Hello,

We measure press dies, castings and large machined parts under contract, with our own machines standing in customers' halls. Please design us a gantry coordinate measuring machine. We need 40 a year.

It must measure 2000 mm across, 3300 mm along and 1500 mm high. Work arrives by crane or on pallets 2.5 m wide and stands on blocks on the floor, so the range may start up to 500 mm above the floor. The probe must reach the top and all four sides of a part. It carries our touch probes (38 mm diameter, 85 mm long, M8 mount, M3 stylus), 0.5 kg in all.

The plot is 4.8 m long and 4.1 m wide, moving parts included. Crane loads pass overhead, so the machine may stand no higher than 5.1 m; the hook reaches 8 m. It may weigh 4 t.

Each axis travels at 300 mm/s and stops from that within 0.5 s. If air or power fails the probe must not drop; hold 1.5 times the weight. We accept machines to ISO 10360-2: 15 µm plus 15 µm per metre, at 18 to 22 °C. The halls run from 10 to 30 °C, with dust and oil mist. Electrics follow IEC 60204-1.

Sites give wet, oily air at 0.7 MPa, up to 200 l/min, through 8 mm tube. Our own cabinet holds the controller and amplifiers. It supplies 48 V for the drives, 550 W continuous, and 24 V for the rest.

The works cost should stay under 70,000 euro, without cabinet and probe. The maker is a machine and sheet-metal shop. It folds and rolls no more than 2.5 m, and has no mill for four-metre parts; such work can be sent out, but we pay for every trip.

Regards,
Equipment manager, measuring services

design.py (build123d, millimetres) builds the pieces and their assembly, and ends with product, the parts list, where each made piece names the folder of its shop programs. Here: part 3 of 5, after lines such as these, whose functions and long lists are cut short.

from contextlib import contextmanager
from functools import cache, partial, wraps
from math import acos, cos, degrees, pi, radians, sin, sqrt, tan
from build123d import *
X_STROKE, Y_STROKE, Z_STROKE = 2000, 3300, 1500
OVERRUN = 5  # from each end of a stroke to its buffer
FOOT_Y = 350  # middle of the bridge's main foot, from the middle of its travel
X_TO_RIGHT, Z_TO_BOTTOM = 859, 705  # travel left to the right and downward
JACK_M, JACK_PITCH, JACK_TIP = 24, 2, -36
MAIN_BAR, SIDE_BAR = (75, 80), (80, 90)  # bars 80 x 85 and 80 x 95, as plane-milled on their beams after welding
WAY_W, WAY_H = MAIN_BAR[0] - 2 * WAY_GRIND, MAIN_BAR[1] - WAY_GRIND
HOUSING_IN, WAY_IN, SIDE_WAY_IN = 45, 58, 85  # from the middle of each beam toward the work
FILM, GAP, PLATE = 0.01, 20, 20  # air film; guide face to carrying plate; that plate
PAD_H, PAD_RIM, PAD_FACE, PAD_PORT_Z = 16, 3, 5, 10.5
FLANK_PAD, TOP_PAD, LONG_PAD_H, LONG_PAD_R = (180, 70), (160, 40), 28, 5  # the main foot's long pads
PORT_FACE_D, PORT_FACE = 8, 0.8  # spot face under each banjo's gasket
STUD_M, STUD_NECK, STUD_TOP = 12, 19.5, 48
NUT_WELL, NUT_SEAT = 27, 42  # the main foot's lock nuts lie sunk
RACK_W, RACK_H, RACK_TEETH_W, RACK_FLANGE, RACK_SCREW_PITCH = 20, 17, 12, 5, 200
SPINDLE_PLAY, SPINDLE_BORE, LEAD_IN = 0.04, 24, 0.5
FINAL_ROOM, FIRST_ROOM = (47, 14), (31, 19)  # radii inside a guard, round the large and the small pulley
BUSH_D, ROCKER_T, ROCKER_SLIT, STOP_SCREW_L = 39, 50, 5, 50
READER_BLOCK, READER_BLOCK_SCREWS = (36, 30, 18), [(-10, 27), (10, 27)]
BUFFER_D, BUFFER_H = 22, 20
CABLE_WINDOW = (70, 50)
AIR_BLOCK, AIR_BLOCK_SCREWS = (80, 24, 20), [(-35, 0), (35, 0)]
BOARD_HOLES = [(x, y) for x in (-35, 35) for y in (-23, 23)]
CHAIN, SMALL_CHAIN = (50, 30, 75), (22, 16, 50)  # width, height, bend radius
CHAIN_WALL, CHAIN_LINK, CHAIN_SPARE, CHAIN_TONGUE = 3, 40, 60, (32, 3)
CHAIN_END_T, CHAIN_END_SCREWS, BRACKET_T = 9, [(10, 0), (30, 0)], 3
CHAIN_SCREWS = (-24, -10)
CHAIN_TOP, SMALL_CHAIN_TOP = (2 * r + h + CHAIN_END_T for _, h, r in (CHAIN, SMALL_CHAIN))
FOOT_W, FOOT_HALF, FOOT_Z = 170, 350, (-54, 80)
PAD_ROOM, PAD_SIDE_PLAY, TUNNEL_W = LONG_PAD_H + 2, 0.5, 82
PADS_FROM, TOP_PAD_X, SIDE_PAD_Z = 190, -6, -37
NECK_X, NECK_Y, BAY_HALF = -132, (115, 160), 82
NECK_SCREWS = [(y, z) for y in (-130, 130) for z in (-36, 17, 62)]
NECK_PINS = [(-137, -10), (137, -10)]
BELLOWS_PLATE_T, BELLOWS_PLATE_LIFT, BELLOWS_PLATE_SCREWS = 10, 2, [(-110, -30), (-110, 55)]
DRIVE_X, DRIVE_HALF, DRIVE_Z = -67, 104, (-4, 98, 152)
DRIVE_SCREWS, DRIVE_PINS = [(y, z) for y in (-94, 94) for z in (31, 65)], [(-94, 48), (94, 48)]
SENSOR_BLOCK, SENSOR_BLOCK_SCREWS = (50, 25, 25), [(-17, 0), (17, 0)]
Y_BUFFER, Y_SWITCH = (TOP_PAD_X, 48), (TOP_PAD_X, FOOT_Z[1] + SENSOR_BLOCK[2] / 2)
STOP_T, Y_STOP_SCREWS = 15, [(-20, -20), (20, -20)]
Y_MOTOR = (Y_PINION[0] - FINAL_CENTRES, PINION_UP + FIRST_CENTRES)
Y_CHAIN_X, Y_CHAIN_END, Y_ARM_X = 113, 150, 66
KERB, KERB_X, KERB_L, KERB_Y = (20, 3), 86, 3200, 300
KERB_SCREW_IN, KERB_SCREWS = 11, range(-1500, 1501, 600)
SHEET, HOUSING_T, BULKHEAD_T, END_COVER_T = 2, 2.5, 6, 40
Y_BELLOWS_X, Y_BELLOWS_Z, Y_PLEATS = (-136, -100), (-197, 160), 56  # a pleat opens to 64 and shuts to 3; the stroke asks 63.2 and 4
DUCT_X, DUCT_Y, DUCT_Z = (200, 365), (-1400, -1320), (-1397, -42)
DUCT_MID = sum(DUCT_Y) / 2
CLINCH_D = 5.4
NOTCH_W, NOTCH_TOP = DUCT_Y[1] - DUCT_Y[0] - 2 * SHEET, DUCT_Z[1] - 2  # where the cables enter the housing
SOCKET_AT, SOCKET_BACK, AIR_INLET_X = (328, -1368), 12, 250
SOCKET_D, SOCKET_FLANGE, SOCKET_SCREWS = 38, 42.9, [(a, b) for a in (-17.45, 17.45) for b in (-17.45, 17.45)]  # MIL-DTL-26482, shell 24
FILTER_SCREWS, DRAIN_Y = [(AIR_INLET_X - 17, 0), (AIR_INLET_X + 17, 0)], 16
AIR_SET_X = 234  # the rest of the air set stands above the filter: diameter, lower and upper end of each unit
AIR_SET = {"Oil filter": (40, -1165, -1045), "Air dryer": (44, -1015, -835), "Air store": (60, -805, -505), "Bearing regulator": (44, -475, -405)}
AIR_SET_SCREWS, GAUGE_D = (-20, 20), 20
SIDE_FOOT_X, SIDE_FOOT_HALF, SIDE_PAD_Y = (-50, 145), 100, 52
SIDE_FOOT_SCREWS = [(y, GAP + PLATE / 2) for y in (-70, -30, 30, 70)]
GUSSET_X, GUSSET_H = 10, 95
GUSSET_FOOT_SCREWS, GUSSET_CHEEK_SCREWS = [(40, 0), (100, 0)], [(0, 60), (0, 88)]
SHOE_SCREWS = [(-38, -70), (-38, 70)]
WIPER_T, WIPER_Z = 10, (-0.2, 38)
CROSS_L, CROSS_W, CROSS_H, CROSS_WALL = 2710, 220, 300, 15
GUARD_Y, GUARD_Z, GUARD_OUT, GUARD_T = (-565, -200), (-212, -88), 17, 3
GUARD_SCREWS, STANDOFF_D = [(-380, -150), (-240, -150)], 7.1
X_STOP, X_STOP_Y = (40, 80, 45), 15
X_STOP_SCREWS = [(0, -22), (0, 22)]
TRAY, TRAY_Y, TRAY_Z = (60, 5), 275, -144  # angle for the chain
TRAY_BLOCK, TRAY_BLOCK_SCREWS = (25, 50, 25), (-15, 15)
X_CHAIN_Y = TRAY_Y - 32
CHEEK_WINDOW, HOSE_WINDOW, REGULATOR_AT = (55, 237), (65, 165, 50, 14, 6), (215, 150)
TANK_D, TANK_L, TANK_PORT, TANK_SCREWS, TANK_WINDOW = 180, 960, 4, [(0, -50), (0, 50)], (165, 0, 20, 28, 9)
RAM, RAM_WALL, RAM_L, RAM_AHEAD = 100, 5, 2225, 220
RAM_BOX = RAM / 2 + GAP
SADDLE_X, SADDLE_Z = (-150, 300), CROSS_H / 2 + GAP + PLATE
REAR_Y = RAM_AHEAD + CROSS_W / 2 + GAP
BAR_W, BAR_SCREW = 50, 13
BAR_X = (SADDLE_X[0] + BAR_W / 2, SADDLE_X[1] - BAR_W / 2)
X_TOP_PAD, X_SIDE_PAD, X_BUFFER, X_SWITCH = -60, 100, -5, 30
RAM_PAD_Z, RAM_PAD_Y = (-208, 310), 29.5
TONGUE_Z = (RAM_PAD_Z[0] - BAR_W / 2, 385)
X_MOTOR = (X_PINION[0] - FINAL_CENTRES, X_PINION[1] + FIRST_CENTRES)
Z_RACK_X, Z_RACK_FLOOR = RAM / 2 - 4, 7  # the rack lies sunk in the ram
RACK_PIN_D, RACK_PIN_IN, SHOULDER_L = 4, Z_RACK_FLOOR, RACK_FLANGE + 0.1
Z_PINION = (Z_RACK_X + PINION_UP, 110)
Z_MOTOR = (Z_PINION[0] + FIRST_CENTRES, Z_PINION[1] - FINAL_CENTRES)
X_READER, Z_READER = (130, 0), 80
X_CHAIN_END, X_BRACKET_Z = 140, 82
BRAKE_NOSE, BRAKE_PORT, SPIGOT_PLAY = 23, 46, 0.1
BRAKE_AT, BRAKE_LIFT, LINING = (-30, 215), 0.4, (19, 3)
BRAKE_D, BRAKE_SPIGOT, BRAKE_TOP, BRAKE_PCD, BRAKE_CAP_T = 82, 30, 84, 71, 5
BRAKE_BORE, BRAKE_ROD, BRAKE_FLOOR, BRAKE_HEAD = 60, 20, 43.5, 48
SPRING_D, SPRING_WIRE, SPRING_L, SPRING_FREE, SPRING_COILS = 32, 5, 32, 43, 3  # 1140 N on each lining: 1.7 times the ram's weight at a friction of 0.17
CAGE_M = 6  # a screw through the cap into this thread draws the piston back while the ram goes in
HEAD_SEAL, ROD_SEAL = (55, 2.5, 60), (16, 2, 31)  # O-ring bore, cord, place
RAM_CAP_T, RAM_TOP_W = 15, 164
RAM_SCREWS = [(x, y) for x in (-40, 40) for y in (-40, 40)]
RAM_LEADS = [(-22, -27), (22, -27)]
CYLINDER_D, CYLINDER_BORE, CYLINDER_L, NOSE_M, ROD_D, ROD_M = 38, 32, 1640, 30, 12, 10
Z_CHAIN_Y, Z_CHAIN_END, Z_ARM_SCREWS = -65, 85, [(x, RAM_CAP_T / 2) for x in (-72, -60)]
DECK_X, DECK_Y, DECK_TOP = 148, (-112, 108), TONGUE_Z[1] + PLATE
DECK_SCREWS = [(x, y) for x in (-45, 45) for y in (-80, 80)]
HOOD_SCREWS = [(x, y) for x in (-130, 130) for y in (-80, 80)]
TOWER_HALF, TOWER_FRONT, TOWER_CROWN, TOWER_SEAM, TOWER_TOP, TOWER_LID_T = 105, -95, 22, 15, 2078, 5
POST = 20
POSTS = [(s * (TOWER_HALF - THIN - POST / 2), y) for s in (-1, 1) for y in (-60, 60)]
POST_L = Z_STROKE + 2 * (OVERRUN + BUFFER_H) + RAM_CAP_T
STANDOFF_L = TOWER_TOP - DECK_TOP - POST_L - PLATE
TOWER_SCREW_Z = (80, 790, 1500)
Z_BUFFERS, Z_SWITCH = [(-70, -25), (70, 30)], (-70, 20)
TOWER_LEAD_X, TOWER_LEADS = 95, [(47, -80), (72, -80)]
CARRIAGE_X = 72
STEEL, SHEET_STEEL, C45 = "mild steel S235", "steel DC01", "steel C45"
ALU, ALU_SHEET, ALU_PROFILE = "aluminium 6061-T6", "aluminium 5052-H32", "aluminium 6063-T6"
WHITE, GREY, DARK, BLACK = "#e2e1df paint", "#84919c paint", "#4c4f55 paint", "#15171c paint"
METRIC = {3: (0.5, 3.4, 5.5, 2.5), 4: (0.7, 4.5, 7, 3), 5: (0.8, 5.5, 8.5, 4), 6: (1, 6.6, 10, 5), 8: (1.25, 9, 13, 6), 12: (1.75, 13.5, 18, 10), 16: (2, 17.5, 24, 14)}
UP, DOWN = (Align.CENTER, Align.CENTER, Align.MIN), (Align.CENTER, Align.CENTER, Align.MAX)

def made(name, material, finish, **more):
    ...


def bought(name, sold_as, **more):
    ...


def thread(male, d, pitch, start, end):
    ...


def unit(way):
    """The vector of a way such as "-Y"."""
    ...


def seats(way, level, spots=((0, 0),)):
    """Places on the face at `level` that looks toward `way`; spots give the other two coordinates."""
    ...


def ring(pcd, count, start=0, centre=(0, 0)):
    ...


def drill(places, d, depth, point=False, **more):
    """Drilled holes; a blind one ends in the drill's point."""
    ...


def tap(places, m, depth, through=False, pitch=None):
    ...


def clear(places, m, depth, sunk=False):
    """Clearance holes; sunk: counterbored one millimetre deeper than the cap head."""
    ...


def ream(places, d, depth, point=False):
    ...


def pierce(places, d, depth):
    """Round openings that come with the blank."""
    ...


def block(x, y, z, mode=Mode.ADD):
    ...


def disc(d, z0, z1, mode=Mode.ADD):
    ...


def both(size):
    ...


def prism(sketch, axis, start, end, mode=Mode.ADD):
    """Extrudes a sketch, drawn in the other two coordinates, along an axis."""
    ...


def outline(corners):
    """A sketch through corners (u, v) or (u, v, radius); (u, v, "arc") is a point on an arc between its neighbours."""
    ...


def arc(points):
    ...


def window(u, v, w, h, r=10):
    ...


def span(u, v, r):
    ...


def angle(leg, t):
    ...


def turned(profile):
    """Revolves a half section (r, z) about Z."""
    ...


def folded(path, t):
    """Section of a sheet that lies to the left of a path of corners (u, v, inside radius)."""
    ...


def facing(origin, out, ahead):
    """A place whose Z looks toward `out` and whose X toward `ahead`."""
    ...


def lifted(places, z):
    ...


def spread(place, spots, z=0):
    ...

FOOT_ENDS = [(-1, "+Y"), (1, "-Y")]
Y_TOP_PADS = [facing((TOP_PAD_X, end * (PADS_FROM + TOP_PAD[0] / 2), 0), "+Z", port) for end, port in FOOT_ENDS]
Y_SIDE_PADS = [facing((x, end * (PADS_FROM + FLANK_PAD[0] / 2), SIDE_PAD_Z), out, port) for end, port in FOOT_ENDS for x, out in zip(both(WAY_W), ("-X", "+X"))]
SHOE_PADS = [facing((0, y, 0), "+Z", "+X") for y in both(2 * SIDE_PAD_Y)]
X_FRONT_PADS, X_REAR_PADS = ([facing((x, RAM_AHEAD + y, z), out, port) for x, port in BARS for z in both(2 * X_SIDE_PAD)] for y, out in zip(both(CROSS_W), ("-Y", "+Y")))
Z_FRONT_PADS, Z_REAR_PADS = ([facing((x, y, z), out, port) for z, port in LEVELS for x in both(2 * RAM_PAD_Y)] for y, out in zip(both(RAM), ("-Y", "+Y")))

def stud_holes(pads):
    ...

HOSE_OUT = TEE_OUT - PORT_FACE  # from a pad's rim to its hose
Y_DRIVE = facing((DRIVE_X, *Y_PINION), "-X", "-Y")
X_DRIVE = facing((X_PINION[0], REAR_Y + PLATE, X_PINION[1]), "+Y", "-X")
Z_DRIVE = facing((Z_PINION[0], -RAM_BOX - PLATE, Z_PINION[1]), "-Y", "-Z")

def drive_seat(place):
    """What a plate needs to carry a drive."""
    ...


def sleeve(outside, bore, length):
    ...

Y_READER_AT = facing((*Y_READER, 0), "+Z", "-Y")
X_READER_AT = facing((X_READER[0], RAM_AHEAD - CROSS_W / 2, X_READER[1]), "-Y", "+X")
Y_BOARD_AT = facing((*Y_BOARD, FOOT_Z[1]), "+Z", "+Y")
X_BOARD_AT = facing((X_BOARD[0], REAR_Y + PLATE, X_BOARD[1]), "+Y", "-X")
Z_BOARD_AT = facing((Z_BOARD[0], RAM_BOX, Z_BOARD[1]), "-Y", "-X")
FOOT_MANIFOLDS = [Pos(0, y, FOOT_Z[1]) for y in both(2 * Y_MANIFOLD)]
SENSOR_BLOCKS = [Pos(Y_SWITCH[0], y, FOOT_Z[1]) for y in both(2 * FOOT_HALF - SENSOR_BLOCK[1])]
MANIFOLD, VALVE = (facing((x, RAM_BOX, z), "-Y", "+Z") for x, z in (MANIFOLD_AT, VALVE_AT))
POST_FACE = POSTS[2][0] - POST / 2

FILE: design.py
def air_block():
    Box(*AIR_BLOCK, align=UP)
    pierce(seats("+Z", AIR_BLOCK[2], AIR_BLOCK_SCREWS), 4.5, AIR_BLOCK[2])


OUTLETS = [(-25, 0, 9), (-15, 0, 9), (-5, 0, 9), (5, 0, 9), (15, -5, 13), (25, 5, 13)]  # place and diameter of each fitting
OUTLET_Z, SOLENOID_TOP = AIR_BLOCK[2] + 6, AIR_BLOCK[2] + 22


@bought("Air manifold", "air manifold with six push-in ports, two of them for hose up to 8 mm", material=ALU, finish="aluminium", grams=90)
def make_air_manifold():
    with BuildPart() as p:
        air_block()
        for x, y, d in OUTLETS:
            with Locations((x, y)):
                Cylinder(d / 2, OUTLET_Z, align=UP)
    return p.part


@bought("Brake valve", "3/2 solenoid valve, 24 V 2 W, vents when off", finish=BLACK, grams=85)
def make_brake_valve():
    with BuildPart() as p:
        air_block()
        Box(30, 20, SOLENOID_TOP, align=UP)
    return p.part


@bought("Balance regulator", "precision relieving air regulator, 0.05 to 0.6 MPa", material=ALU, finish="aluminium", grams=150)
def make_balance_regulator():
    with BuildPart() as p:
        air_block()
        disc(36, 0, 36)
        disc(20, 36, 52)
    return p.part


# Fixed end and middle of the bend, from the moving end toward the bend
Y_CHAIN, X_CHAIN, Z_CHAIN = (
    (fixed, (fixed + stroke / 2 + CHAIN_SPARE) / 2)
    for fixed, stroke in ((-FOOT_Y, Y_STROKE), (X_STROKE / 2 + OVERRUN - X_TO_RIGHT, X_STROKE), (Z_TO_BOTTOM - Z_STROKE / 2 - OVERRUN, Z_STROKE))
)


def chain(size, fixed, bend, tapped=False):
    w, h, r = size
    mid, inside = r + h / 2, w - 2 * CHAIN_WALL

    def band(half):
        a, b = r + half, r - half
        return outline([(fixed, mid - a), *arc([(bend, mid - a), (bend + a, mid), (bend, mid + a)]), (0, mid + a), (0, mid + b), *arc([(bend, mid + b), (bend + b, mid), (bend, mid - b)]), (fixed, mid - b)])

    with BuildPart() as p:
        prism(band(h / 2), "Y", *both(w))
        prism(band(h / 2 - CHAIN_WALL), "Y", *both(inside), Mode.SUBTRACT)
        runs = ((fixed, mid - r), (0, mid + r))
        with Locations(*[(start + (k + 0.5) * CHAIN_LINK, 0, z) for start, z in runs for k in range(1, int((bend - start) / CHAIN_LINK))]):
            Box(CHAIN_LINK - 14, inside, h, mode=Mode.SUBTRACT)
        block((fixed - CHAIN_TONGUE[0], fixed), both(w), (0, CHAIN_TONGUE[1]))
        anchors = seats("-Z", 0, [(fixed + x, 0) for x in CHAIN_SCREWS])
        if tapped:
            tap(anchors, 4, CHAIN_TONGUE[1], through=True)
        else:
            pierce(anchors, 4.5, CHAIN_TONGUE[1])
    return p.part


def chain_end(size, proud=2):
    w, h, r = size
    top = 2 * r + h
    with BuildPart() as p:
        block((0, CHAIN_LINK), both(w + 2 * proud), (top - h / 2, top + CHAIN_END_T))
        block((0, CHAIN_LINK), both(w + 0.4), (0, top + 0.2), Mode.SUBTRACT)
        tap(seats("+Z", top + CHAIN_END_T, CHAIN_END_SCREWS), 4, CHAIN_END_T, through=True)
    return p.part


Y_CHAIN_SOLD, X_CHAIN_SOLD, Z_CHAIN_SOLD = (
    f"cable chain {w - 2 * CHAIN_WALL} x {h - 2 * CHAIN_WALL}, bend radius {r}, for {stroke} of travel, with separators, steel end links and their tie combs"
    for (w, h, r), stroke in ((CHAIN, Y_STROKE), (CHAIN, X_STROKE), (SMALL_CHAIN, Z_STROKE))
)
CHAIN_LOOK = dict(material="PA6-GF30", finish="black plastic")


@bought("Y cable chain", Y_CHAIN_SOLD, **CHAIN_LOOK)
def make_y_cable_chain():
    return chain(CHAIN, *Y_CHAIN)


@bought("Y chain end", Y_CHAIN_SOLD, **CHAIN_LOOK)
def make_y_chain_end():
    """Flush with the chain's sides, as it runs along the housing's wall."""
    return chain_end(CHAIN, proud=0)


@bought("X cable chain", X_CHAIN_SOLD, **CHAIN_LOOK)
def make_x_cable_chain():
    return chain(CHAIN, *X_CHAIN, tapped=True)


@bought("X chain end", X_CHAIN_SOLD, **CHAIN_LOOK)
def make_x_chain_end():
    return chain_end(CHAIN)


@bought("Z cable chain", Z_CHAIN_SOLD, **CHAIN_LOOK)
def make_z_cable_chain():
    return chain(SMALL_CHAIN, *Z_CHAIN)


@bought("Z chain end", Z_CHAIN_SOLD, **CHAIN_LOOK)
def make_z_chain_end():
    return chain_end(SMALL_CHAIN)


@made("Chain kerb", ALU_PROFILE, "aluminium")
def make_chain_kerb():
    """Angle 20 x 20 x 3: the Y chain lies on the beam between it and the housing's wall."""
    with BuildPart() as p:
        prism(angle(*KERB), "Y", *both(KERB_L))
        drill(seats("-Z", 0, [(KERB_SCREW_IN, y) for y in KERB_SCREWS]), 6, KERB[1])
    return p.part


Y_ARM_Z, Y_ARM_WEB = CHAIN_TOP - WAY_H, FOOT_W / 2 - 1
Y_ARM_PATH = [(Y_ARM_X - 8, FOOT_Z[1]), (Y_ARM_WEB, FOOT_Z[1], BRACKET_T), (Y_ARM_WEB, Y_ARM_Z, BRACKET_T), (Y_CHAIN_X + 12, Y_ARM_Z)]
Y_BRACKET_SCREWS = [(Y_ARM_X, Y_CHAIN_END + u) for u, _ in CHAIN_END_SCREWS]


@made("Y chain arm", STEEL, "zinc steel")
def make_y_chain_arm():
    with BuildPart() as p:
        prism(folded(Y_ARM_PATH, BRACKET_T), "Y", Y_CHAIN_END, Y_CHAIN_END + CHAIN_LINK)
        pierce(seats("-Z", FOOT_Z[1], Y_BRACKET_SCREWS) + seats("-Z", Y_ARM_Z, [(Y_CHAIN_X, y) for _, y in Y_BRACKET_SCREWS]), 5, BRACKET_T)
    return p.part


Z_ARM_X, RAM_TOP_FRONT = POST_FACE - SMALL_CHAIN_TOP, 1 - RAM / 2
Z_ARM_PATH = [(Z_ARM_X, Z_CHAIN_Y - 10), (Z_ARM_X, RAM_TOP_FRONT, BRACKET_T), (Z_ARM_SCREWS[0][0] - 6, RAM_TOP_FRONT)]


@made("Z chain arm", STEEL, "zinc steel")
def make_z_chain_arm():
    with BuildPart() as p:
        prism(folded(Z_ARM_PATH, BRACKET_T), "Z", 0, Z_CHAIN_END)
        block((-RAM_TOP_W, 0), (RAM_TOP_FRONT - 9, 0), (RAM_CAP_T + 6, Z_CHAIN_END), Mode.SUBTRACT)
        pierce(seats("+Y", RAM_TOP_FRONT, Z_ARM_SCREWS) + seats("+X", Z_ARM_X, [(Z_CHAIN_Y, Z_CHAIN_END - u) for u, _ in CHAIN_END_SCREWS]), 5, BRACKET_T)
    return p.part


X_ARM_Z = TRAY_Z + CHAIN_TOP
X_ARM_PATH = [(REAR_Y + PLATE, X_BRACKET_Z + 10), (REAR_Y + PLATE, X_ARM_Z, BRACKET_T), (RAM_AHEAD + X_CHAIN_Y + CHAIN[0] / 2, X_ARM_Z)]
X_BRACKET_SCREWS = [(X_CHAIN_END - u, X_BRACKET_Z) for u, _ in CHAIN_END_SCREWS]


@made("X chain arm", STEEL, "zinc steel")
def make_x_chain_arm():
    with BuildPart() as p:
        prism(folded(X_ARM_PATH, BRACKET_T), "X", X_CHAIN_END - CHAIN_LINK, X_CHAIN_END)
        pierce(seats("-Y", REAR_Y + PLATE, X_BRACKET_SCREWS), 5, BRACKET_T)
        pierce(seats("-Z", X_ARM_Z, [(x, RAM_AHEAD + X_CHAIN_Y) for x, _ in X_BRACKET_SCREWS]), 5, BRACKET_T)
    return p.part


TRAY_ENDS = [(x, X_CHAIN_Y) for x in both(CROSS_L - TRAY_BLOCK[0])]


@made("Chain tray", ALU_PROFILE, "aluminium")
def make_chain_tray():
    """Angle 60 x 60 x 5, with its corner on the X axis."""
    leg, t = TRAY
    with BuildPart() as p:
        prism(angle(leg, t), "X", *both(CROSS_L - 2))
        drill(seats("-Z", 0, [(x, TRAY_Y - y) for x, y in TRAY_ENDS]), 6, t)
        clear(seats("-Z", 0, [(X_CHAIN[0] + u - CARRIAGE_X - X_CHAIN_END, TRAY_Y - X_CHAIN_Y) for u in CHAIN_SCREWS]), 4, t)
    return p.part


@made("Tray block", ALU, "aluminium")
def make_tray_block():
    with BuildPart() as p:
        Box(*TRAY_BLOCK)
        tap(seats("+X", TRAY_BLOCK[0] / 2, [(y, 0) for y in TRAY_BLOCK_SCREWS]), 5, 13)
        tap(seats("+Z", TRAY_BLOCK[2] / 2), 5, 10)
    return p.part


def socket():
    with BuildPart() as p:
        prism(window(0, 0, SOCKET_FLANGE, SOCKET_FLANGE, 4), "Z", 0, 3)
        disc(SOCKET_D, -SOCKET_BACK, 16)
        disc(SOCKET_D - 5, 6, 16, Mode.SUBTRACT)
        block(both(3), (SOCKET_D / 2 - 4.5, SOCKET_D / 2 - 2), (6, 16))
        pierce(seats("+Z", 3, SOCKET_SCREWS), 3.7, 3)
    return p.part


@bought("Signal socket", "keyed circular panel socket MIL-DTL-26482 24-61, 61 poles, 7.5 A", material=ALU, finish=BLACK, grams=70)
def make_signal_socket():
    return socket()


@bought("Power socket", "keyed circular panel socket MIL-DTL-26482 24-31, 31 poles, 13 A", material=ALU, finish=BLACK, grams=70)
def make_power_socket():
    return socket()


@bought("Socket nut plate", "nut plate with four M3 threads for a panel socket of shell 24", material="stainless steel 304", finish="steel")
def make_socket_nut_plate():
    with BuildPart() as p:
        prism(window(0, 0, SOCKET_FLANGE, SOCKET_FLANGE, 4), "Z", 0, 3)
        disc(SOCKET_D + 0.6, 0, 3, Mode.SUBTRACT)
        tap(seats("-Z", 0, SOCKET_SCREWS), 3, 3, through=True)
    return p.part


LUG_T, LUG_L = 1, 22


@bought("Earth lug", "crimp ring terminal M8 for 2.5 mm2", material="copper", finish="zinc steel")
def make_earth_lug():
    with BuildPart() as p:
        disc(15, 0, LUG_T)
        block((0, LUG_L), both(5), (0, LUG_T))
        block((LUG_L - 9, LUG_L), both(5), (0, 5))
        disc(8.4, 0, LUG_T, Mode.SUBTRACT)
    return p.part


@bought("Cable gland", "GLAND M12")
def make_cable_gland():
    with BuildPart() as p:
        turned([(0, -8), (6, -8), (6, 5.5), (8.4, 5.5), (8.4, 16), (6, 22), (0, 22)])
        hexagon(15, 0, 3.5)
        disc(6.5, -8, 22, Mode.SUBTRACT)
    return p.part


GROMMET = dict(material="rubber EPDM", finish="black rubber")


def grommet(w, h, r=10):
    rim = lambda grow: window(0, 0, w + 2 * grow, h + 2 * grow, r + grow)
    with BuildPart() as p:
        prism(rim(0), "X", 0, PLATE)
        for x in (-2, PLATE):
            prism(rim(2), "X", x, x + 2)
        prism(rim(-2), "X", -2, PLATE + 2, Mode.SUBTRACT)
    return p.part


@bought("Window grommet", "rubber grommet for an opening 70 x 50 in plate 20 thick", **GROMMET)
def make_window_grommet():
    return grommet(*CABLE_WINDOW)


@bought("Hose grommet", "rubber grommet for an opening 50 x 14 in plate 20 thick", **GROMMET)
def make_hose_grommet():
    return grommet(*HOSE_WINDOW[2:])


@bought("Reservoir grommet", "rubber grommet for an opening 20 x 28 in plate 20 thick", **GROMMET)
def make_reservoir_grommet():
    return grommet(*TANK_WINDOW[2:])

@bought("Grommet strip", "clip-on rubber edge grommet strip for sheet 2.5 thick", **GROMMET)
def make_grommet_strip():
    def band(inside):
        a, low = NOTCH_W / 2, 2 * HOUSING_T + 2 - WAY_H
        half = [(a + 6, NOTCH_TOP + 6), (a + 6, low), (a - inside, low), (a - inside, NOTCH_TOP - inside)]
        return outline(half + [(-y, z) for y, z in half[::-1]])

    with BuildPart() as p:
        prism(band(1.5), "X", -HOUSING_T - 1, 1)
        prism(band(0), "X", -HOUSING_T, 0, Mode.SUBTRACT)
    return p.part


FILTER_H = 170


@bought("Air filter", "air filter 5 um with water separator, automatic drain and 24 V pressure monitor, 8 mm push-in inlet", material=ALU, finish="aluminium", grams=420)
def make_air_filter():
    with BuildPart() as p:
        prism(window(0, 0, 46, 46, 5), "Z", 0, 40)
        disc(40, 40, FILTER_H - 40)
        prism(window(0, 0, 46, 46, 5), "Z", FILTER_H - 40, FILTER_H)
        disc(14, -6, 0)
        with Locations((0, DRAIN_Y)):
            disc(6, -6, 0)
            disc(4, -6, 12, Mode.SUBTRACT)
        disc(8, -6, 12, Mode.SUBTRACT)
        tap(seats("-Z", 0, [(x - AIR_INLET_X, y) for x, y in FILTER_SCREWS]), 4, 8)
    return p.part


def air_unit(name):
    """An in-line unit about its middle, with a foot toward the duct's wall."""
    (d, low, top), wall = AIR_SET[name], DUCT_X[0] + SHEET - AIR_SET_X
    disc(d, *both(top - low - 16))
    disc(14, *both(top - low))
    block((wall, 0), both(20), both(52))
    tap(seats("-X", wall, [(0, z) for z in AIR_SET_SCREWS]), 4, 8)


@bought("Oil filter", "coalescing air filter 0.01 um with automatic drain, 200 l/min", material=ALU, finish="aluminium", grams=220)
def make_oil_filter():
    with BuildPart() as p:
        air_unit("Oil filter")
    return p.part


@bought("Air dryer", "membrane air dryer, dew point -20 C, 200 l/min", material=ALU, finish="aluminium", grams=400)
def make_air_dryer():
    with BuildPart() as p:
        air_unit("Air dryer")
    return p.part


@bought("Air store", "air bottle 0.7 l, 16 bar, with a check valve at its inlet", material=ALU, finish="aluminium", grams=450)
def make_air_store():
    """Keeps the pads afloat until the axes stand, if the supply fails."""
    with BuildPart() as p:
        air_unit("Air store")
    return p.part


@bought("Bearing regulator", "precision air regulator with gauge and 24 V pressure monitor at its outlet, set to 0.6 MPa", material=ALU, finish="aluminium", grams=260)
def make_bearing_regulator():
    with BuildPart() as p:
        air_unit("Bearing regulator")
        with Locations(*seats("+Y", 0)):
            disc(GAUGE_D, 0, DUCT_Y[1] - DUCT_MID - 4)
    return p.part


@bought("Air reservoir", "aluminium air reservoir 21 l, 10 bar", material=ALU, finish="aluminium", grams=6600)
def make_air_reservoir():
    with BuildPart() as p:
        disc(TANK_D, 0, TANK_L)
        fillet(p.edges().filter_by(GeomType.CIRCLE), 18)
        disc(TANK_D - 8, 26, TANK_L - 14, Mode.SUBTRACT)
        disc(20, -PLATE - TANK_PORT, 0)
        tap(seats("-Z", 0, TANK_SCREWS), 8, 16)
    return p.part


def blanking_plug(d, wall, barb=None):
    with BuildPart() as p:
        disc(d, -wall, 0)
        disc(d + 8, 0, 2)
        if barb:
            turned([(d / 2 - 1, -wall), (d / 2, -wall), barb, (d / 2 - 1, barb[1])])
        disc(d - 4, -wall, 0, Mode.SUBTRACT)
    return p.part


@bought("Beam plug", "ribbed blanking plug 35", material="LDPE", finish="white plastic")
def make_beam_plug():
    return blanking_plug(35.04, 14)


@bought("Tower plug", "snap-in blanking plug 60", material="LDPE", finish="white plastic")
def make_tower_plug():
    return blanking_plug(59.7, 12, (30.4, -TOWER_LID_T - 0.1))


# ---------------------------------------------------------------- feet of the bridge


HOSE_WELLS = [[(x, end * (PADS_FROM - HOSE_OUT)) for x in (-WAY_W / 2 - PAD_PORT_Z, TOP_PAD_X, WAY_W / 2 + PAD_PORT_Z)] for end, _ in FOOT_ENDS]
# The tunnel's two levels (width, roof); its lower roof and the top pads' pockets keep the pads from turning
TUNNEL = [(WAY_W + 2 * PAD_ROOM, SIDE_PAD_Z + FLANK_PAD[1] / 2 + PAD_SIDE_PLAY), (TUNNEL_W, GAP)]
POCKET_X, POCKET_FROM, POCKET_R = [TOP_PAD_X + x for x in both(TOP_PAD[1] + 2 * PAD_SIDE_PLAY)], PADS_FROM - 20, 9


def foot_plan(stock=0):
    """Two necks reach through the bellows to the cheek, with the drive's bay between them."""
    (inner, outer), ledge, a = NECK_Y, DRIVE_X + PLATE, FOOT_W / 2
    half = [(a, FOOT_HALF, 3), (-a, FOOT_HALF, 3), (-a, outer, 10), (NECK_X - stock, outer), (NECK_X - stock, inner), (ledge, inner, 10), (ledge, BAY_HALF), (TUNNEL_W / 2 - 3, BAY_HALF, 10)]
    return outline(half + [(x, -y, *r) for x, y, *r in half[::-1]])


@made("Main foot", ALU, "aluminium")
def make_main_foot():
    """One block, as long as the housing allows, astride the main way."""
    low, top = FOOT_Z
    with BuildPart() as p:
        prism(foot_plan(), "Z", low, top)
        for width, roof in TUNNEL:
            block(both(width), both(2 * FOOT_HALF), (low, roof), Mode.SUBTRACT)
        for end, _ in FOOT_ENDS:
            prism(span(POCKET_X, sorted((end * POCKET_FROM, end * (FOOT_HALF + 20))), POCKET_R), "Z", GAP, PAD_ROOM, Mode.SUBTRACT)
        for pads, face in ((Y_TOP_PADS, top), (Y_SIDE_PADS, (FOOT_W - WAY_W) / 2)):
            drill(lifted(pads, face), NUT_WELL, face - NUT_SEAT, flat=True)
            tap(lifted(pads, NUT_SEAT), STUD_M, NUT_SEAT - PAD_ROOM, through=True, pitch=1)
        for wells in HOSE_WELLS:
            for well, roof in zip(wells, (TUNNEL[0][1], PAD_ROOM, TUNNEL[0][1])):
                drill(seats("+Z", top, [well]), 11, top - roof)
        tap(seats("-X", NECK_X, NECK_SCREWS), 12, 26)
        ream(seats("-X", NECK_X, NECK_PINS) + seats("-X", DRIVE_X + PLATE, DRIVE_PINS), 8, 14, point=True)
        tap(seats("-X", DRIVE_X + PLATE, DRIVE_SCREWS), 6, 12)
        for end, way in ((-1, "-Y"), (1, "+Y")):
            tap(seats(way, end * NECK_Y[1], BELLOWS_PLATE_SCREWS), 4, 8)
            tap(seats(way, end * FOOT_HALF, [Y_BUFFER]), 6, 12)
        drill(spread(Y_READER_AT, READER_BLOCK_SCREWS, top), 9, top - GAP - PLATE, flat=True)
        clear([s * Rot(180, 0, 0) for s in spread(Y_READER_AT, READER_BLOCK_SCREWS, GAP)], 4, PLATE)
        tap(spread(Y_BOARD_AT, BOARD_HOLES), 3, 6)
        tap([s for at in FOOT_MANIFOLDS for s in spread(at, AIR_BLOCK_SCREWS)] + seats("+Z", top, Y_BRACKET_SCREWS), 4, 11)
        tap([s for at in SENSOR_BLOCKS for s in spread(at, SENSOR_BLOCK_SCREWS)], 5, 16)
    return p.part


@made("Drive plate", ALU, "aluminium")
def make_drive_plate():
    """Carries the Y drive in the foot's bay; the cables pass over its shoulder."""
    (low, shoulder, top), a, step = DRIVE_Z, DRIVE_HALF, Y_MOTOR[0] + 56
    with BuildPart() as p:
        prism(outline([(-a, low, 2), (a, low, 2), (a, shoulder, 10), (step, shoulder, 10), (step, top, 10), (-a, top, 10)]), "X", DRIVE_X, DRIVE_X + PLATE)
        drive_seat(Y_DRIVE)
        clear(seats("-X", DRIVE_X, DRIVE_SCREWS), 6, PLATE)
        ream(seats("-X", DRIVE_X, DRIVE_PINS), 8, PLATE)
    return p.part


@made("Sensor block", ALU, "aluminium")
def make_sensor_block():
    _, t, h = SENSOR_BLOCK
    with BuildPart() as p:
        Box(*SENSOR_BLOCK, align=UP)
        tap(seats("+Y", t / 2, [(0, h / 2)]), STUD_M, t, through=True, pitch=1)
        clear(seats("+Z", h, SENSOR_BLOCK_SCREWS), 5, h)
    return p.part


@made("Bellows plate", ALU_SHEET, BLACK)
def make_bellows_plate():
    """Its narrow leg runs in the bellows rail, clear of the rail's screws."""
    (x0, x1), (z0, z1) = [x + WAY_IN - HOUSING_IN for x in Y_BELLOWS_X], Y_BELLOWS_Z
    low = z0 + BELLOWS_PLATE_LIFT
    notch = [(x1 - 10, low, 2), (x1 - 10, FOOT_Z[1] + 4, 3), (x1, FOOT_Z[1] + 4, 2)]
    with BuildPart() as p:
        prism(outline([(x0, low, 2), *notch, (x1, z1, 2), (x0, z1, 2)]), "Y", *both(BELLOWS_PLATE_T))
        clear(seats("+Y", BELLOWS_PLATE_T / 2, BELLOWS_PLATE_SCREWS), 4, BELLOWS_PLATE_T)
    return p.part


@made("Y stop", STEEL, "zinc steel")
def make_y_stop():
    """Its post meets the buffer and is the end sensor's target; the flank pads pass beside it while the buffer gives."""
    a, post, top = WAY_W / 2 - 2, Y_SWITCH[0] + 22, Y_SWITCH[1] + 16
    with BuildPart() as p:
        prism(outline([(-a, -70, 4), (a, -70, 4), (a, -2, 4), (post, -2, 4), (post, top, 4), (-a, top, 4)]), "Y", *both(STOP_T))
        clear(seats("+Y", STOP_T / 2, Y_STOP_SCREWS), 8, STOP_T)
    return p.part


@made("Way wiper", "felt", "grey felt")
def make_way_wiper():
    """Sweeps the open secondary way ahead of its pads."""
    with BuildPart() as p:
        block(both(SIDE_BAR[0] + 4), both(WIPER_T), WIPER_Z)
    return p.part


@made("Side foot", ALU, "aluminium")
def make_side_foot():
    with BuildPart() as p:
        prism(span(SIDE_FOOT_X, both(2 * SIDE_FOOT_HALF), 3), "Z", GAP, GAP + PLATE)
        stud_holes(SHOE_PADS)
        tap(seats("+Z", GAP + PLATE, SHOE_SCREWS), 4, 8)
        clear(seats("-Z", GAP, GUSSET_FOOT_SCREWS), 8, PLATE, sunk=True)
        tap(seats("+X", SIDE_FOOT_X[1], SIDE_FOOT_SCREWS), 8, 17)
    return p.part


@made("Gusset", ALU, "aluminium")
def make_gusset():
    low, back = GAP + PLATE, SIDE_FOOT_X[1]
    with BuildPart() as p:
        prism(outline([(GUSSET_X, low), (back, low), (back, low + GUSSET_H), (back - 45, low + GUSSET_H, 10), (GUSSET_X, low + 25, 10)]), "Y", *both(PLATE))
        tap(seats("-Z", low, GUSSET_FOOT_SCREWS) + seats("+X", back, GUSSET_CHEEK_SCREWS), 8, 17)
    return p.part


@made("X stop", STEEL, "zinc steel")
def make_x_stop():
    with BuildPart() as p:
        Box(*X_STOP, align=UP)
        clear(seats("+Z", X_STOP[2], X_STOP_SCREWS), 8, X_STOP[2])
    return p.part


# ---------------------------------------------------------------- carriage

BAR_Z = both(2 * SADDLE_Z - PLATE)
RAM_BAR_X = both(2 * RAM_BOX + PLATE)
CARRIAGE_BARS = [(x, z) for x in BAR_X for z in BAR_Z]  # each bar has a dowel between the two screws in each end
BAR_SCREWS = [(x + s, z) for x, z in CARRIAGE_BARS for s in both(2 * BAR_SCREW)]
RAM_BARS = [(x, z) for x in RAM_BAR_X for z in RAM_PAD_Z]
RAM_BAR_SCREWS = [(x, z + s) for x, z in RAM_BARS + [(RAM_BAR_X[0], Z_READER)] for s in both(2 * BAR_SCREW)]
BRAKES = [facing((BRAKE_AT[0], y, BRAKE_AT[1]), out, "+X") for y, out in zip(both(RAM), ("-Y", "+Y"))]
BRAKE_SCREWS = ring(BRAKE_PCD, 4, 45)
TONGUE = RAM_BOX + PLATE


def ram_guide_holes(way, pads, brake):
    """What the plates before and behind the ram share."""
    side = unit(way).Y
    stud_holes(pads)
    clear(seats(way, side * TONGUE, RAM_BAR_SCREWS), 8, PLATE)
    ream(seats(way, side * TONGUE, RAM_BARS), 8, PLATE)
    pierce(lifted([brake], GAP + PLATE), BRAKE_SPIGOT, PLATE)
    tap(spread(brake, BRAKE_SCREWS, GAP + PLATE), 4, 12)
    tap(seats("+Z", TONGUE_Z[1], [s for s in DECK_SCREWS if s[1] * side > 0]), 8, 17)


@made("Saddle", ALU, "aluminium")
def make_saddle():
    """Stands between ram and cross beam, and carries pads for both."""
    (x0, x1), z, (low, top) = SADDLE_X, SADDLE_Z, TONGUE_Z
    below = [(x0, -z, 2), (-TONGUE, -z, 12), (-TONGUE, low, 2), (TONGUE, low, 2), (TONGUE, -z, 12), (x1, -z, 2)]
    above = [(x1, z, 2), (TONGUE, z, 12), (TONGUE, top, 2), (-TONGUE, top, 2), (-TONGUE, z, 12), (x0, z, 2)]
    with BuildPart() as p:
        prism(outline(below + above), "Y", RAM_BOX, TONGUE)
        prism(window(0, -10, 100, 280, 20), "Y", RAM_BOX, TONGUE, Mode.SUBTRACT)
        ram_guide_holes("+Y", Z_REAR_PADS, BRAKES[1])
        stud_holes(X_FRONT_PADS)
        clear(seats("-Y", RAM_BOX, BAR_SCREWS), 8, PLATE)
        ream(seats("-Y", RAM_BOX, CARRIAGE_BARS), 8, PLATE)
        clear(spread(X_READER_AT, READER_BLOCK_SCREWS, GAP + PLATE), 4, PLATE)
        tap(spread(Z_BOARD_AT, BOARD_HOLES), 3, 6)
        tap(spread(MANIFOLD, AIR_BLOCK_SCREWS) + spread(VALVE, AIR_BLOCK_SCREWS), 4, 11)
    return p.part


@made("Ram plate", ALU, "aluminium")
def make_ram_plate():
    (low, top), (x, z) = TONGUE_Z, Z_MOTOR
    ear = Z_PINION[1] + FINAL_ROOM[0]
    wing = [(TONGUE, z - 100, 20), (x + 44, z - 56, 10), (x + 44, z + 56, 10), (x - 4, z + 56, 20), (x - 14, ear, 10), (TONGUE, ear, 20)]
    with BuildPart() as p:
        prism(outline([(-TONGUE, low, 2), (TONGUE, low, 2), *wing, (TONGUE, top, 2), (-TONGUE, top, 2)]), "Y", -TONGUE, -RAM_BOX)
        prism(window(-15, -10, 80, 280, 20), "Y", -TONGUE, -RAM_BOX, Mode.SUBTRACT)
        ram_guide_holes("-Y", Z_FRONT_PADS, BRAKES[0])
        drive_seat(Z_DRIVE)
    return p.part


@made("Rear plate", ALU, "aluminium")
def make_rear_plate():
    (x0, x1), z, (x, top), back = SADDLE_X, SADDLE_Z, (X_MOTOR[0], X_MOTOR[1] + 44), REAR_Y + PLATE
    hump = [(x + 160, z, 20), (x + 54, top, 10), (x - 56, top, 10), (x - 56, z, 20)]
    with BuildPart() as p:
        prism(outline([(x0, -z, 2), (x1, -z, 2), (x1, z, 2), *hump, (x0, z, 2)]), "Y", REAR_Y, back)
        for u in both(170):
            prism(window((x0 + x1) / 2 + u, -55, 130, 170, 20), "Y", REAR_Y, back, Mode.SUBTRACT)
        stud_holes(X_REAR_PADS)
        clear(seats("+Y", back, BAR_SCREWS), 8, PLATE)
        ream(seats("+Y", back, CARRIAGE_BARS), 8, PLATE)
        drive_seat(X_DRIVE)
        tap(spread(X_BOARD_AT, BOARD_HOLES), 3, 6)
        tap(seats("+Y", back, X_BRACKET_SCREWS), 4, 9)
    return p.part


@made("Carriage bar", ALU, "aluminium")
def make_carriage_bar():
    """Spans the cross beam, above and below; the upper two also take a buffer and a limit sensor."""
    length = CROSS_W + 2 * GAP
    with BuildPart() as p:
        Box(BAR_W, length, PLATE)
        tap(seats("+Z", PLATE / 2, [(0, X_TOP_PAD)]), STUD_M, PLATE, through=True, pitch=1)
        tap(seats("+X", BAR_W / 2, [(X_SWITCH, 0)]), STUD_M, BAR_W / 2, through=True, pitch=1)
        drill(seats("-X", -BAR_W / 2, [(X_SWITCH, 0)]), 13, BAR_W / 2, flat=True)
        tap(seats("+X", BAR_W / 2, [(X_BUFFER, 0)]), 6, 12)
        for way, y in zip(("-Y", "+Y"), both(length)):
            tap(seats(way, y, [(s, 0) for s in both(2 * BAR_SCREW)]), 8, 17)
            ream(seats(way, y), 8, 14, point=True)
    return p.part


def ram_bar():
    Box(PLATE, 2 * RAM_BOX, BAR_W)
    for way, y in zip(("-Y", "+Y"), both(2 * RAM_BOX)):
        tap(seats(way, y, [(0, s) for s in both(2 * BAR_SCREW)]), 8, 17)


@made("Ram pad bar", ALU, "aluminium")
def make_ram_pad_bar():
    with BuildPart() as p:
        ram_bar()
        ream(seats("-Y", -RAM_BOX) + seats("+Y", RAM_BOX), 8, 14, point=True)
        tap(seats("+X", PLATE / 2, [(y, 0) for y in both(2 * RAM_PAD_Y)]), STUD_M, PLATE, through=True, pitch=1)
    return p.part


@made("Reader bar", ALU, "aluminium")
def make_reader_bar():
    with BuildPart() as p:
        ram_bar()
        clear(seats("+X", PLATE / 2, [(y, z) for z, y in READER_BLOCK_SCREWS]), 4, PLATE)
    return p.part


def ram_stops(way, z):
    tap(seats(way, z, Z_BUFFERS), 6, 12)
    tap(seats(way, z, [Z_SWITCH]), STUD_M, PLATE, through=True, pitch=1)
    clear(seats(way, z, POSTS), 8, PLATE)


@made("Deck", ALU, "aluminium")
def make_deck():
    a, notch = RAM / 2 + 4, TOWER_LEAD_X + 7
    with BuildPart() as p:
        prism(span(both(2 * DECK_X), DECK_Y, 10), "Z", -PLATE, 0)
        prism(outline([(-a, -a, 6), (a, -a, 6), (a, -15, 2), (notch, -15, 6), (notch, 15, 6), (a, 15, 2), (a, a, 6), (-a, a, 6)]), "Z", -PLATE, 0, Mode.SUBTRACT)
        ram_stops("+Z", 0)
        clear(seats("+Z", 0, DECK_SCREWS), 8, PLATE)
        tap(seats("+Z", 0, HOOD_SCREWS), 4, 8)
    return p.part


@made("Tower post", ALU, "aluminium")
def make_tower_post():
    """The front right one holds the Z chain's fixed end."""
    anchor = BUFFER_H + OVERRUN + Z_STROKE / 2 + Z_CHAIN_END
    with BuildPart() as p:
        Box(POST, POST, POST_L, align=UP)
        tap(seats("-Z", 0) + seats("+Z", POST_L), 8, 17)
        tap(seats("+X", POST / 2, [(0, z) for z in TOWER_SCREW_Z]), 4, 8)
        tap(seats("-X", -POST / 2, [(Z_CHAIN_Y - POSTS[2][1], anchor - u) for u in CHAIN_SCREWS]), 4, 8)
    return p.part


@made("Tower plate", ALU, "aluminium")
def make_tower_plate():
    """The bay in its front clears the ram's leads and chain arm at the top of the stroke."""
    a, front, back, notch = TOWER_HALF - 3, TOWER_LEADS[0][1] - 11, POSTS[1][1] + 16, TOWER_LEAD_X - 8
    left, right = Z_ARM_X - 11, RAM_LEADS[1][0] + 12
    with BuildPart() as p:
        edge = [(-a, front, 4), (left, front, 2), (left, -15, 9), (right, -15, 9), (right, front, 2), (a, front, 4)]
        prism(outline([*edge, (a, -15, 2), (notch, -15, 6), (notch, 15, 6), (a, 15, 2), (a, back, 4), (-a, back, 4)]), "Z", 0, PLATE)
        ram_stops("-Z", 0)
        tap(seats("-Z", 0, TOWER_LEADS), 12, PLATE, through=True, pitch=1.5)
        drill(seats("-Z", 0), ROD_M + 2, PLATE)
    return p.part


STANDOFF_PROFILE = [(3, -PLATE - 14), (4, -PLATE - 13), (4, 0), (7.5, 0), (7.5, STANDOFF_L)]
STANDOFF_THREAD_END = -PLATE + 6


@made("Lid pillar", "free-cutting steel 11SMnPb30", "zinc steel", threads=[thread(True, 8, 1.25, (0, 0, STANDOFF_PROFILE[0][1]), (0, 0, STANDOFF_THREAD_END))])
def make_lid_pillar():
    """Clamps the tower plate to a post, and carries the lid; turned by a pin through its cross hole."""
    with BuildPart() as p:
        turned([(0, STANDOFF_PROFILE[0][1]), *STANDOFF_PROFILE, (0, STANDOFF_L)])
        tap(seats("+Z", STANDOFF_L), 5, 10)
        drill(seats("+X", 7.5, [(0, STANDOFF_L - 30)]), 5, 15)
    return p.part


@made("Ram top", ALU, "aluminium")
def make_ram_top():
    with BuildPart() as p:
        prism(window(0, 0, RAM_TOP_W, RAM - 2, 5), "Z", 0, RAM_CAP_T)
        clear(seats("+Z", RAM_CAP_T, RAM_SCREWS), 5, RAM_CAP_T, sunk=True)
        tap(seats("+Z", RAM_CAP_T, RAM_LEADS), 12, RAM_CAP_T, through=True, pitch=1.5)
        tap(seats("+Z", RAM_CAP_T), NOSE_M, RAM_CAP_T, through=True, pitch=1.5)  # the cylinder's nose
        tap(seats("-Y", RAM_TOP_FRONT, Z_ARM_SCREWS), 4, 9)
    return p.part


CYLINDER = "low-friction round air cylinder, bore 32, stroke 1550, nose M30x1.5, fed through its hollow rod"
ROD_TOP, ROD_END = DECK_TOP + POST_L + PLATE + 20, 57


@bought("Balance cylinder", CYLINDER, material=ALU, finish="aluminium", grams=1700, threads=[thread(True, NOSE_M, 1.5, (0, 0, 0), (0, 0, RAM_CAP_T))])
def make_balance_cylinder():
    """Rides inside the ram: 0.33 MPa above its piston carries the ram's weight."""
    with BuildPart() as p:
        disc(CYLINDER_D, -CYLINDER_L, 0)
        disc(NOSE_M, 0, RAM_CAP_T)
        disc(CYLINDER_BORE, 10 - CYLINDER_L, -12, Mode.SUBTRACT)
        disc(ROD_D + 0.1, -12, RAM_CAP_T, Mode.SUBTRACT)
    return p.part


@bought("Balance rod", CYLINDER, material="stainless steel 304", finish="chrome", grams=1350, threads=[thread(True, ROD_M, 1.25, (0, 0, 0), (0, 0, -ROD_END))])
def make_balance_rod():
    low = DECK_TOP - 30 - ROD_TOP
    with BuildPart() as p:
        disc(ROD_M, -ROD_END, 0)
        disc(ROD_D, low, -ROD_END)
        disc(CYLINDER_BORE - 0.1, low, low + 15)
    return p.part


BALL_SEAT_H = 6.5


@bought("Ball seat", "spherical washer and seat DIN 6319 for M10", material=C45, finish="blackened steel")
def make_ball_seat():
    return sleeve(21, 10.5, BALL_SEAT_H)


# ---------------------------------------------------------------- ram brake: two opposed pistons, closed by springs and held off by air


@made("Brake body", ALU, "aluminium")
def make_brake_body():
    with BuildPart() as p:
        disc(BRAKE_SPIGOT - SPIGOT_PLAY, BRAKE_NOSE, GAP + PLATE)
        disc(BRAKE_D, GAP + PLATE, BRAKE_TOP)
        disc(BRAKE_ROD, BRAKE_NOSE, BRAKE_FLOOR, Mode.SUBTRACT)
        disc(BRAKE_BORE, BRAKE_FLOOR, BRAKE_TOP, Mode.SUBTRACT)
        rims = p.edges().filter_by(GeomType.CIRCLE).group_by(Axis.Z)
        chamfer([rims[0].sort_by(SortBy.RADIUS)[-1], rims[2].sort_by(SortBy.RADIUS)[0], rims[3].sort_by(SortBy.RADIUS)[0]], 1)
        clear(seats("+Z", BRAKE_TOP, BRAKE_SCREWS), 4, BRAKE_TOP - GAP - PLATE)
        port = seats("+X", BRAKE_D / 2 - PORT_FACE, [(0, BRAKE_PORT)])
        drill(lifted(port, PORT_FACE), PORT_FACE_D, PORT_FACE, flat=True)
        drill(port, 2.5, (BRAKE_D - BRAKE_BORE) / 2, tap=3, pitch=0.5, thread=6)
        pierce(port, 3, 6)
    return p.part


def groove(bore, seal):
    """Root diameter and ends of an O-ring's groove, for 16% of squeeze."""
    _, cord, z = seal
    return bore - 2 * 0.84 * cord, z - 0.66 * cord, z + 0.66 * cord


PISTON_LOW = BRAKE_LIFT + LINING[1]
PISTON_PLAY = 0.08


@made("Brake piston", "brass C360", "brass")
def make_brake_piston():
    with BuildPart() as p:
        disc(BRAKE_ROD - PISTON_PLAY, PISTON_LOW, BRAKE_HEAD)
        disc(BRAKE_BORE - PISTON_PLAY, BRAKE_HEAD, BRAKE_TOP)
        rims = p.edges().filter_by(GeomType.CIRCLE).group_by(Axis.Z)
        chamfer([rims[0][0], rims[1].sort_by(SortBy.RADIUS)[-1]], LEAD_IN)
        for bore, seal in ((BRAKE_ROD, ROD_SEAL), (BRAKE_BORE, HEAD_SEAL)):
            root, z0, z1 = groove(bore, seal)
            disc(bore, z0, z1, Mode.SUBTRACT)
            disc(root, z0, z1)
        disc(SPRING_D + 1, BRAKE_TOP - SPRING_L, BRAKE_TOP, Mode.SUBTRACT)
        tap(seats("+Z", BRAKE_TOP - SPRING_L), CAGE_M, 8)
    return p.part


@made("Brake spring", "spring steel", "blackened steel")
def make_brake_spring():
    return sleeve(SPRING_D, SPRING_D - 2 * SPRING_WIRE, SPRING_L)


@made("Brake cap", STEEL, "zinc steel")
def make_brake_cap():
    with BuildPart() as p:
        disc(BRAKE_D + 2, 0, BRAKE_CAP_T)
        pierce(seats("+Z", BRAKE_CAP_T, BRAKE_SCREWS), 4.5, BRAKE_CAP_T)
        pierce(seats("+Z", BRAKE_CAP_T), METRIC[CAGE_M][1], BRAKE_CAP_T)
    return p.part


@bought("Brake lining", "friction lining disc 19 x 3", material="phenolic laminate", finish="#5a4632 plastic")
def make_brake_lining():
    with BuildPart() as p:
        disc(LINING[0], BRAKE_LIFT, PISTON_LOW)
    return p.part


def o_ring(seal):
    with BuildPart() as p:
        Torus((seal[0] + seal[1]) / 2, seal[1] / 2)
    return p.part


@bought("Piston seal", f"ORING {HEAD_SEAL[0]}x{HEAD_SEAL[1]}")
def make_piston_seal():
    return o_ring(HEAD_SEAL)


@bought("Rod seal", f"ORING {ROD_SEAL[0]}x{ROD_SEAL[1]}")
def make_rod_seal():
    return o_ring(ROD_SEAL)


# ---------------------------------------------------------------- standard fasteners


def hexagon(across, z0, z1, mode=Mode.ADD):
    prism(outline(ring(across / cos(pi / 6), 6)), "Z", z0, z1, mode)


@cache
def make_cap_screw(m, length):
    with BuildPart() as p:
        disc(m, -length, 0)
        disc(METRIC[m][2], 0, m)
        hexagon(METRIC[m][3], 0.45 * m, m, Mode.SUBTRACT)
    return p.part


@cache
def make_button_screw(m, length):
    r, h = 0.95 * m, 0.55 * m
    with BuildPart() as p:
        turned([(0, -length), (m / 2, -length), (m / 2, 0), (r, 0), *arc([(r, 0.15 * h), (0.76 * r, 0.66 * h), (0.42 * r, h)]), (0, h)])
        hexagon((m + 1) / 2, 0.3 * h, h, Mode.SUBTRACT)
    return p.part


@cache
def make_set_screw(m, length):
    with BuildPart() as p:
        disc(m, -length, 0)
        hexagon(m / 2, -0.4 * length, 0, Mode.SUBTRACT)
    return p.part


def nut(m, across, height):
    with BuildPart() as p:
        hexagon(across, 0, height)
        disc(m, 0, height, Mode.SUBTRACT)
    return p.part


@bought("Stud nut", "ISO4035 M12x1")
def make_stud_nut():
    return nut(STUD_M, 18, 6)


@bought("Stop nut", "ISO4032 M6")
def make_stop_nut():
    return nut(6, 10, 5.2)


@bought("Stop screw", f"ISO4017 M6x{STOP_SCREW_L}")
def make_stop_screw():
    with BuildPart() as p:
        disc(6, -STOP_SCREW_L, 0)
        hexagon(10, 0, 4)
    return p.part


@bought("Rod nut", "ISO4035 M10x1.25")
def make_rod_nut():
    return nut(ROD_M, 16, 5)


@bought("Clinch nut", "CLINCH M4")
def make_clinch_nut():
    with BuildPart() as p:
        disc(CLINCH_D, -0.9, 0)
        disc(7.9, 0, 2)
        disc(4, -0.9, 2, Mode.SUBTRACT)
    return p.part


@bought("Jack nut", "ISO4035 M24x2")
def make_jack_nut():
    return nut(JACK_M, 36, 12)


@bought("Anchor nut", "ISO4032 M24", finish="blackened steel")
def make_anchor_nut():
    return nut(24, 36, 21.5)


ANCHOR_TOP = 66


@bought("Anchor stud", "bonded floor anchor M24, drawn from the floor up", material=STEEL, finish="blackened steel", threads=[thread(True, 24, 3, (0, 0, 0), (0, 0, ANCHOR_TOP))])
def make_anchor_stud():
    with BuildPart() as p:
        disc(24, 0, ANCHOR_TOP)
        chamfer(p.edges().group_by(Axis.Z)[-1], 2)
    return p.part


@bought("Tie washer", "ISO7089 M16")
def make_tie_washer():
    return sleeve(30, 17, 3)


@bought("Dowel", "ISO2338 8x24")
def make_dowel():
    with BuildPart() as p:
        disc(8, 0, 24)
        chamfer(p.edges().filter_by(GeomType.CIRCLE), 0.8)
    return p.part


@bought("Rack pin", "ISO2338 4x12")
def make_rack_pin():
    with BuildPart() as p:
        disc(RACK_PIN_D, 0, Z_RACK_FLOOR + RACK_FLANGE)
        chamfer(p.edges().filter_by(GeomType.CIRCLE), 0.4)
    return p.part


@bought("Shoulder screw", "socket shoulder screw 4 x 5, M3", material="alloy steel 42CrMo4", finish="blackened steel", threads=[thread(True, 3, 0.5, (0, 0, 0), (0, 0, -7))])
def make_shoulder_screw():
    with BuildPart() as p:
        disc(3, -7, 0)
        disc(4, 0, SHOULDER_L)
        disc(7, SHOULDER_L, SHOULDER_L + 3)
        hexagon(2, SHOULDER_L + 1, SHOULDER_L + 3, Mode.SUBTRACT)
    return p.part


@bought("Cowl insert", "INSERT M4x8")
def make_cowl_insert():
    with BuildPart() as p:
        disc(5, -8, 0)
        disc(4, -8, 0, Mode.SUBTRACT)
    return p.part


@bought("Guard standoff", "STANDOFF M5x20")
def make_guard_standoff():
    return sleeve(STANDOFF_D, 5, GUARD_OUT + GUARD_T)


# ---------------------------------------------------------------- where each copy goes, in the order of assembly

AT, BODIES, JOINS, COUPLES = {}, {"frame": []}, [], []
STEPS, LINKS = [[]], ["frame"]


def enter(name, place, body=None):
    AT.setdefault(name, []).append(place)
    copy = f"{name}-{len(AT[name])}"
    BODIES.setdefault(body or LINKS[-1], []).append(copy)
    return copy


def heading(place, way):
    """A way in the machine ("+X"), or in the copy's own axes ("+x")."""
    v = unit(way) if way[1].isupper() else (place * Pos(unit(way.upper()))).position - place.position
    return tuple(round(c, 6) + 0.0 for c in v)


def put(name, places, way="+z", travel=60, body=None):
    """Adds copies that come in from `way`; those that come the same way share a step."""
    steps, copies = {}, []
    for place in places if isinstance(places, list) else [places]:
        copies.append(enter(name, place, body))
        steps.setdefault(heading(place, way), []).append(copies[-1])
    STEPS[-1] += [{"put": c, "from": list(v), "travel": travel} for v, c in steps.items()]
    return copies if isinstance(places, list) else copies[0]


def slip_in(name, place, *path):
    """Adds a copy that comes in by several straight moves, listed from its place outward."""
    STEPS[-1].append({"put": [enter(name, place)], "path": [list(move) for move in path]})


def put_unit(parts, way, travel):
    """The parts (name, place, body) of one bought unit."""
    copies = [enter(*part) for part in parts]
    STEPS[-1].append({"put": copies, "from": list(heading(parts[0][1], way)), "travel": travel})
    return copies
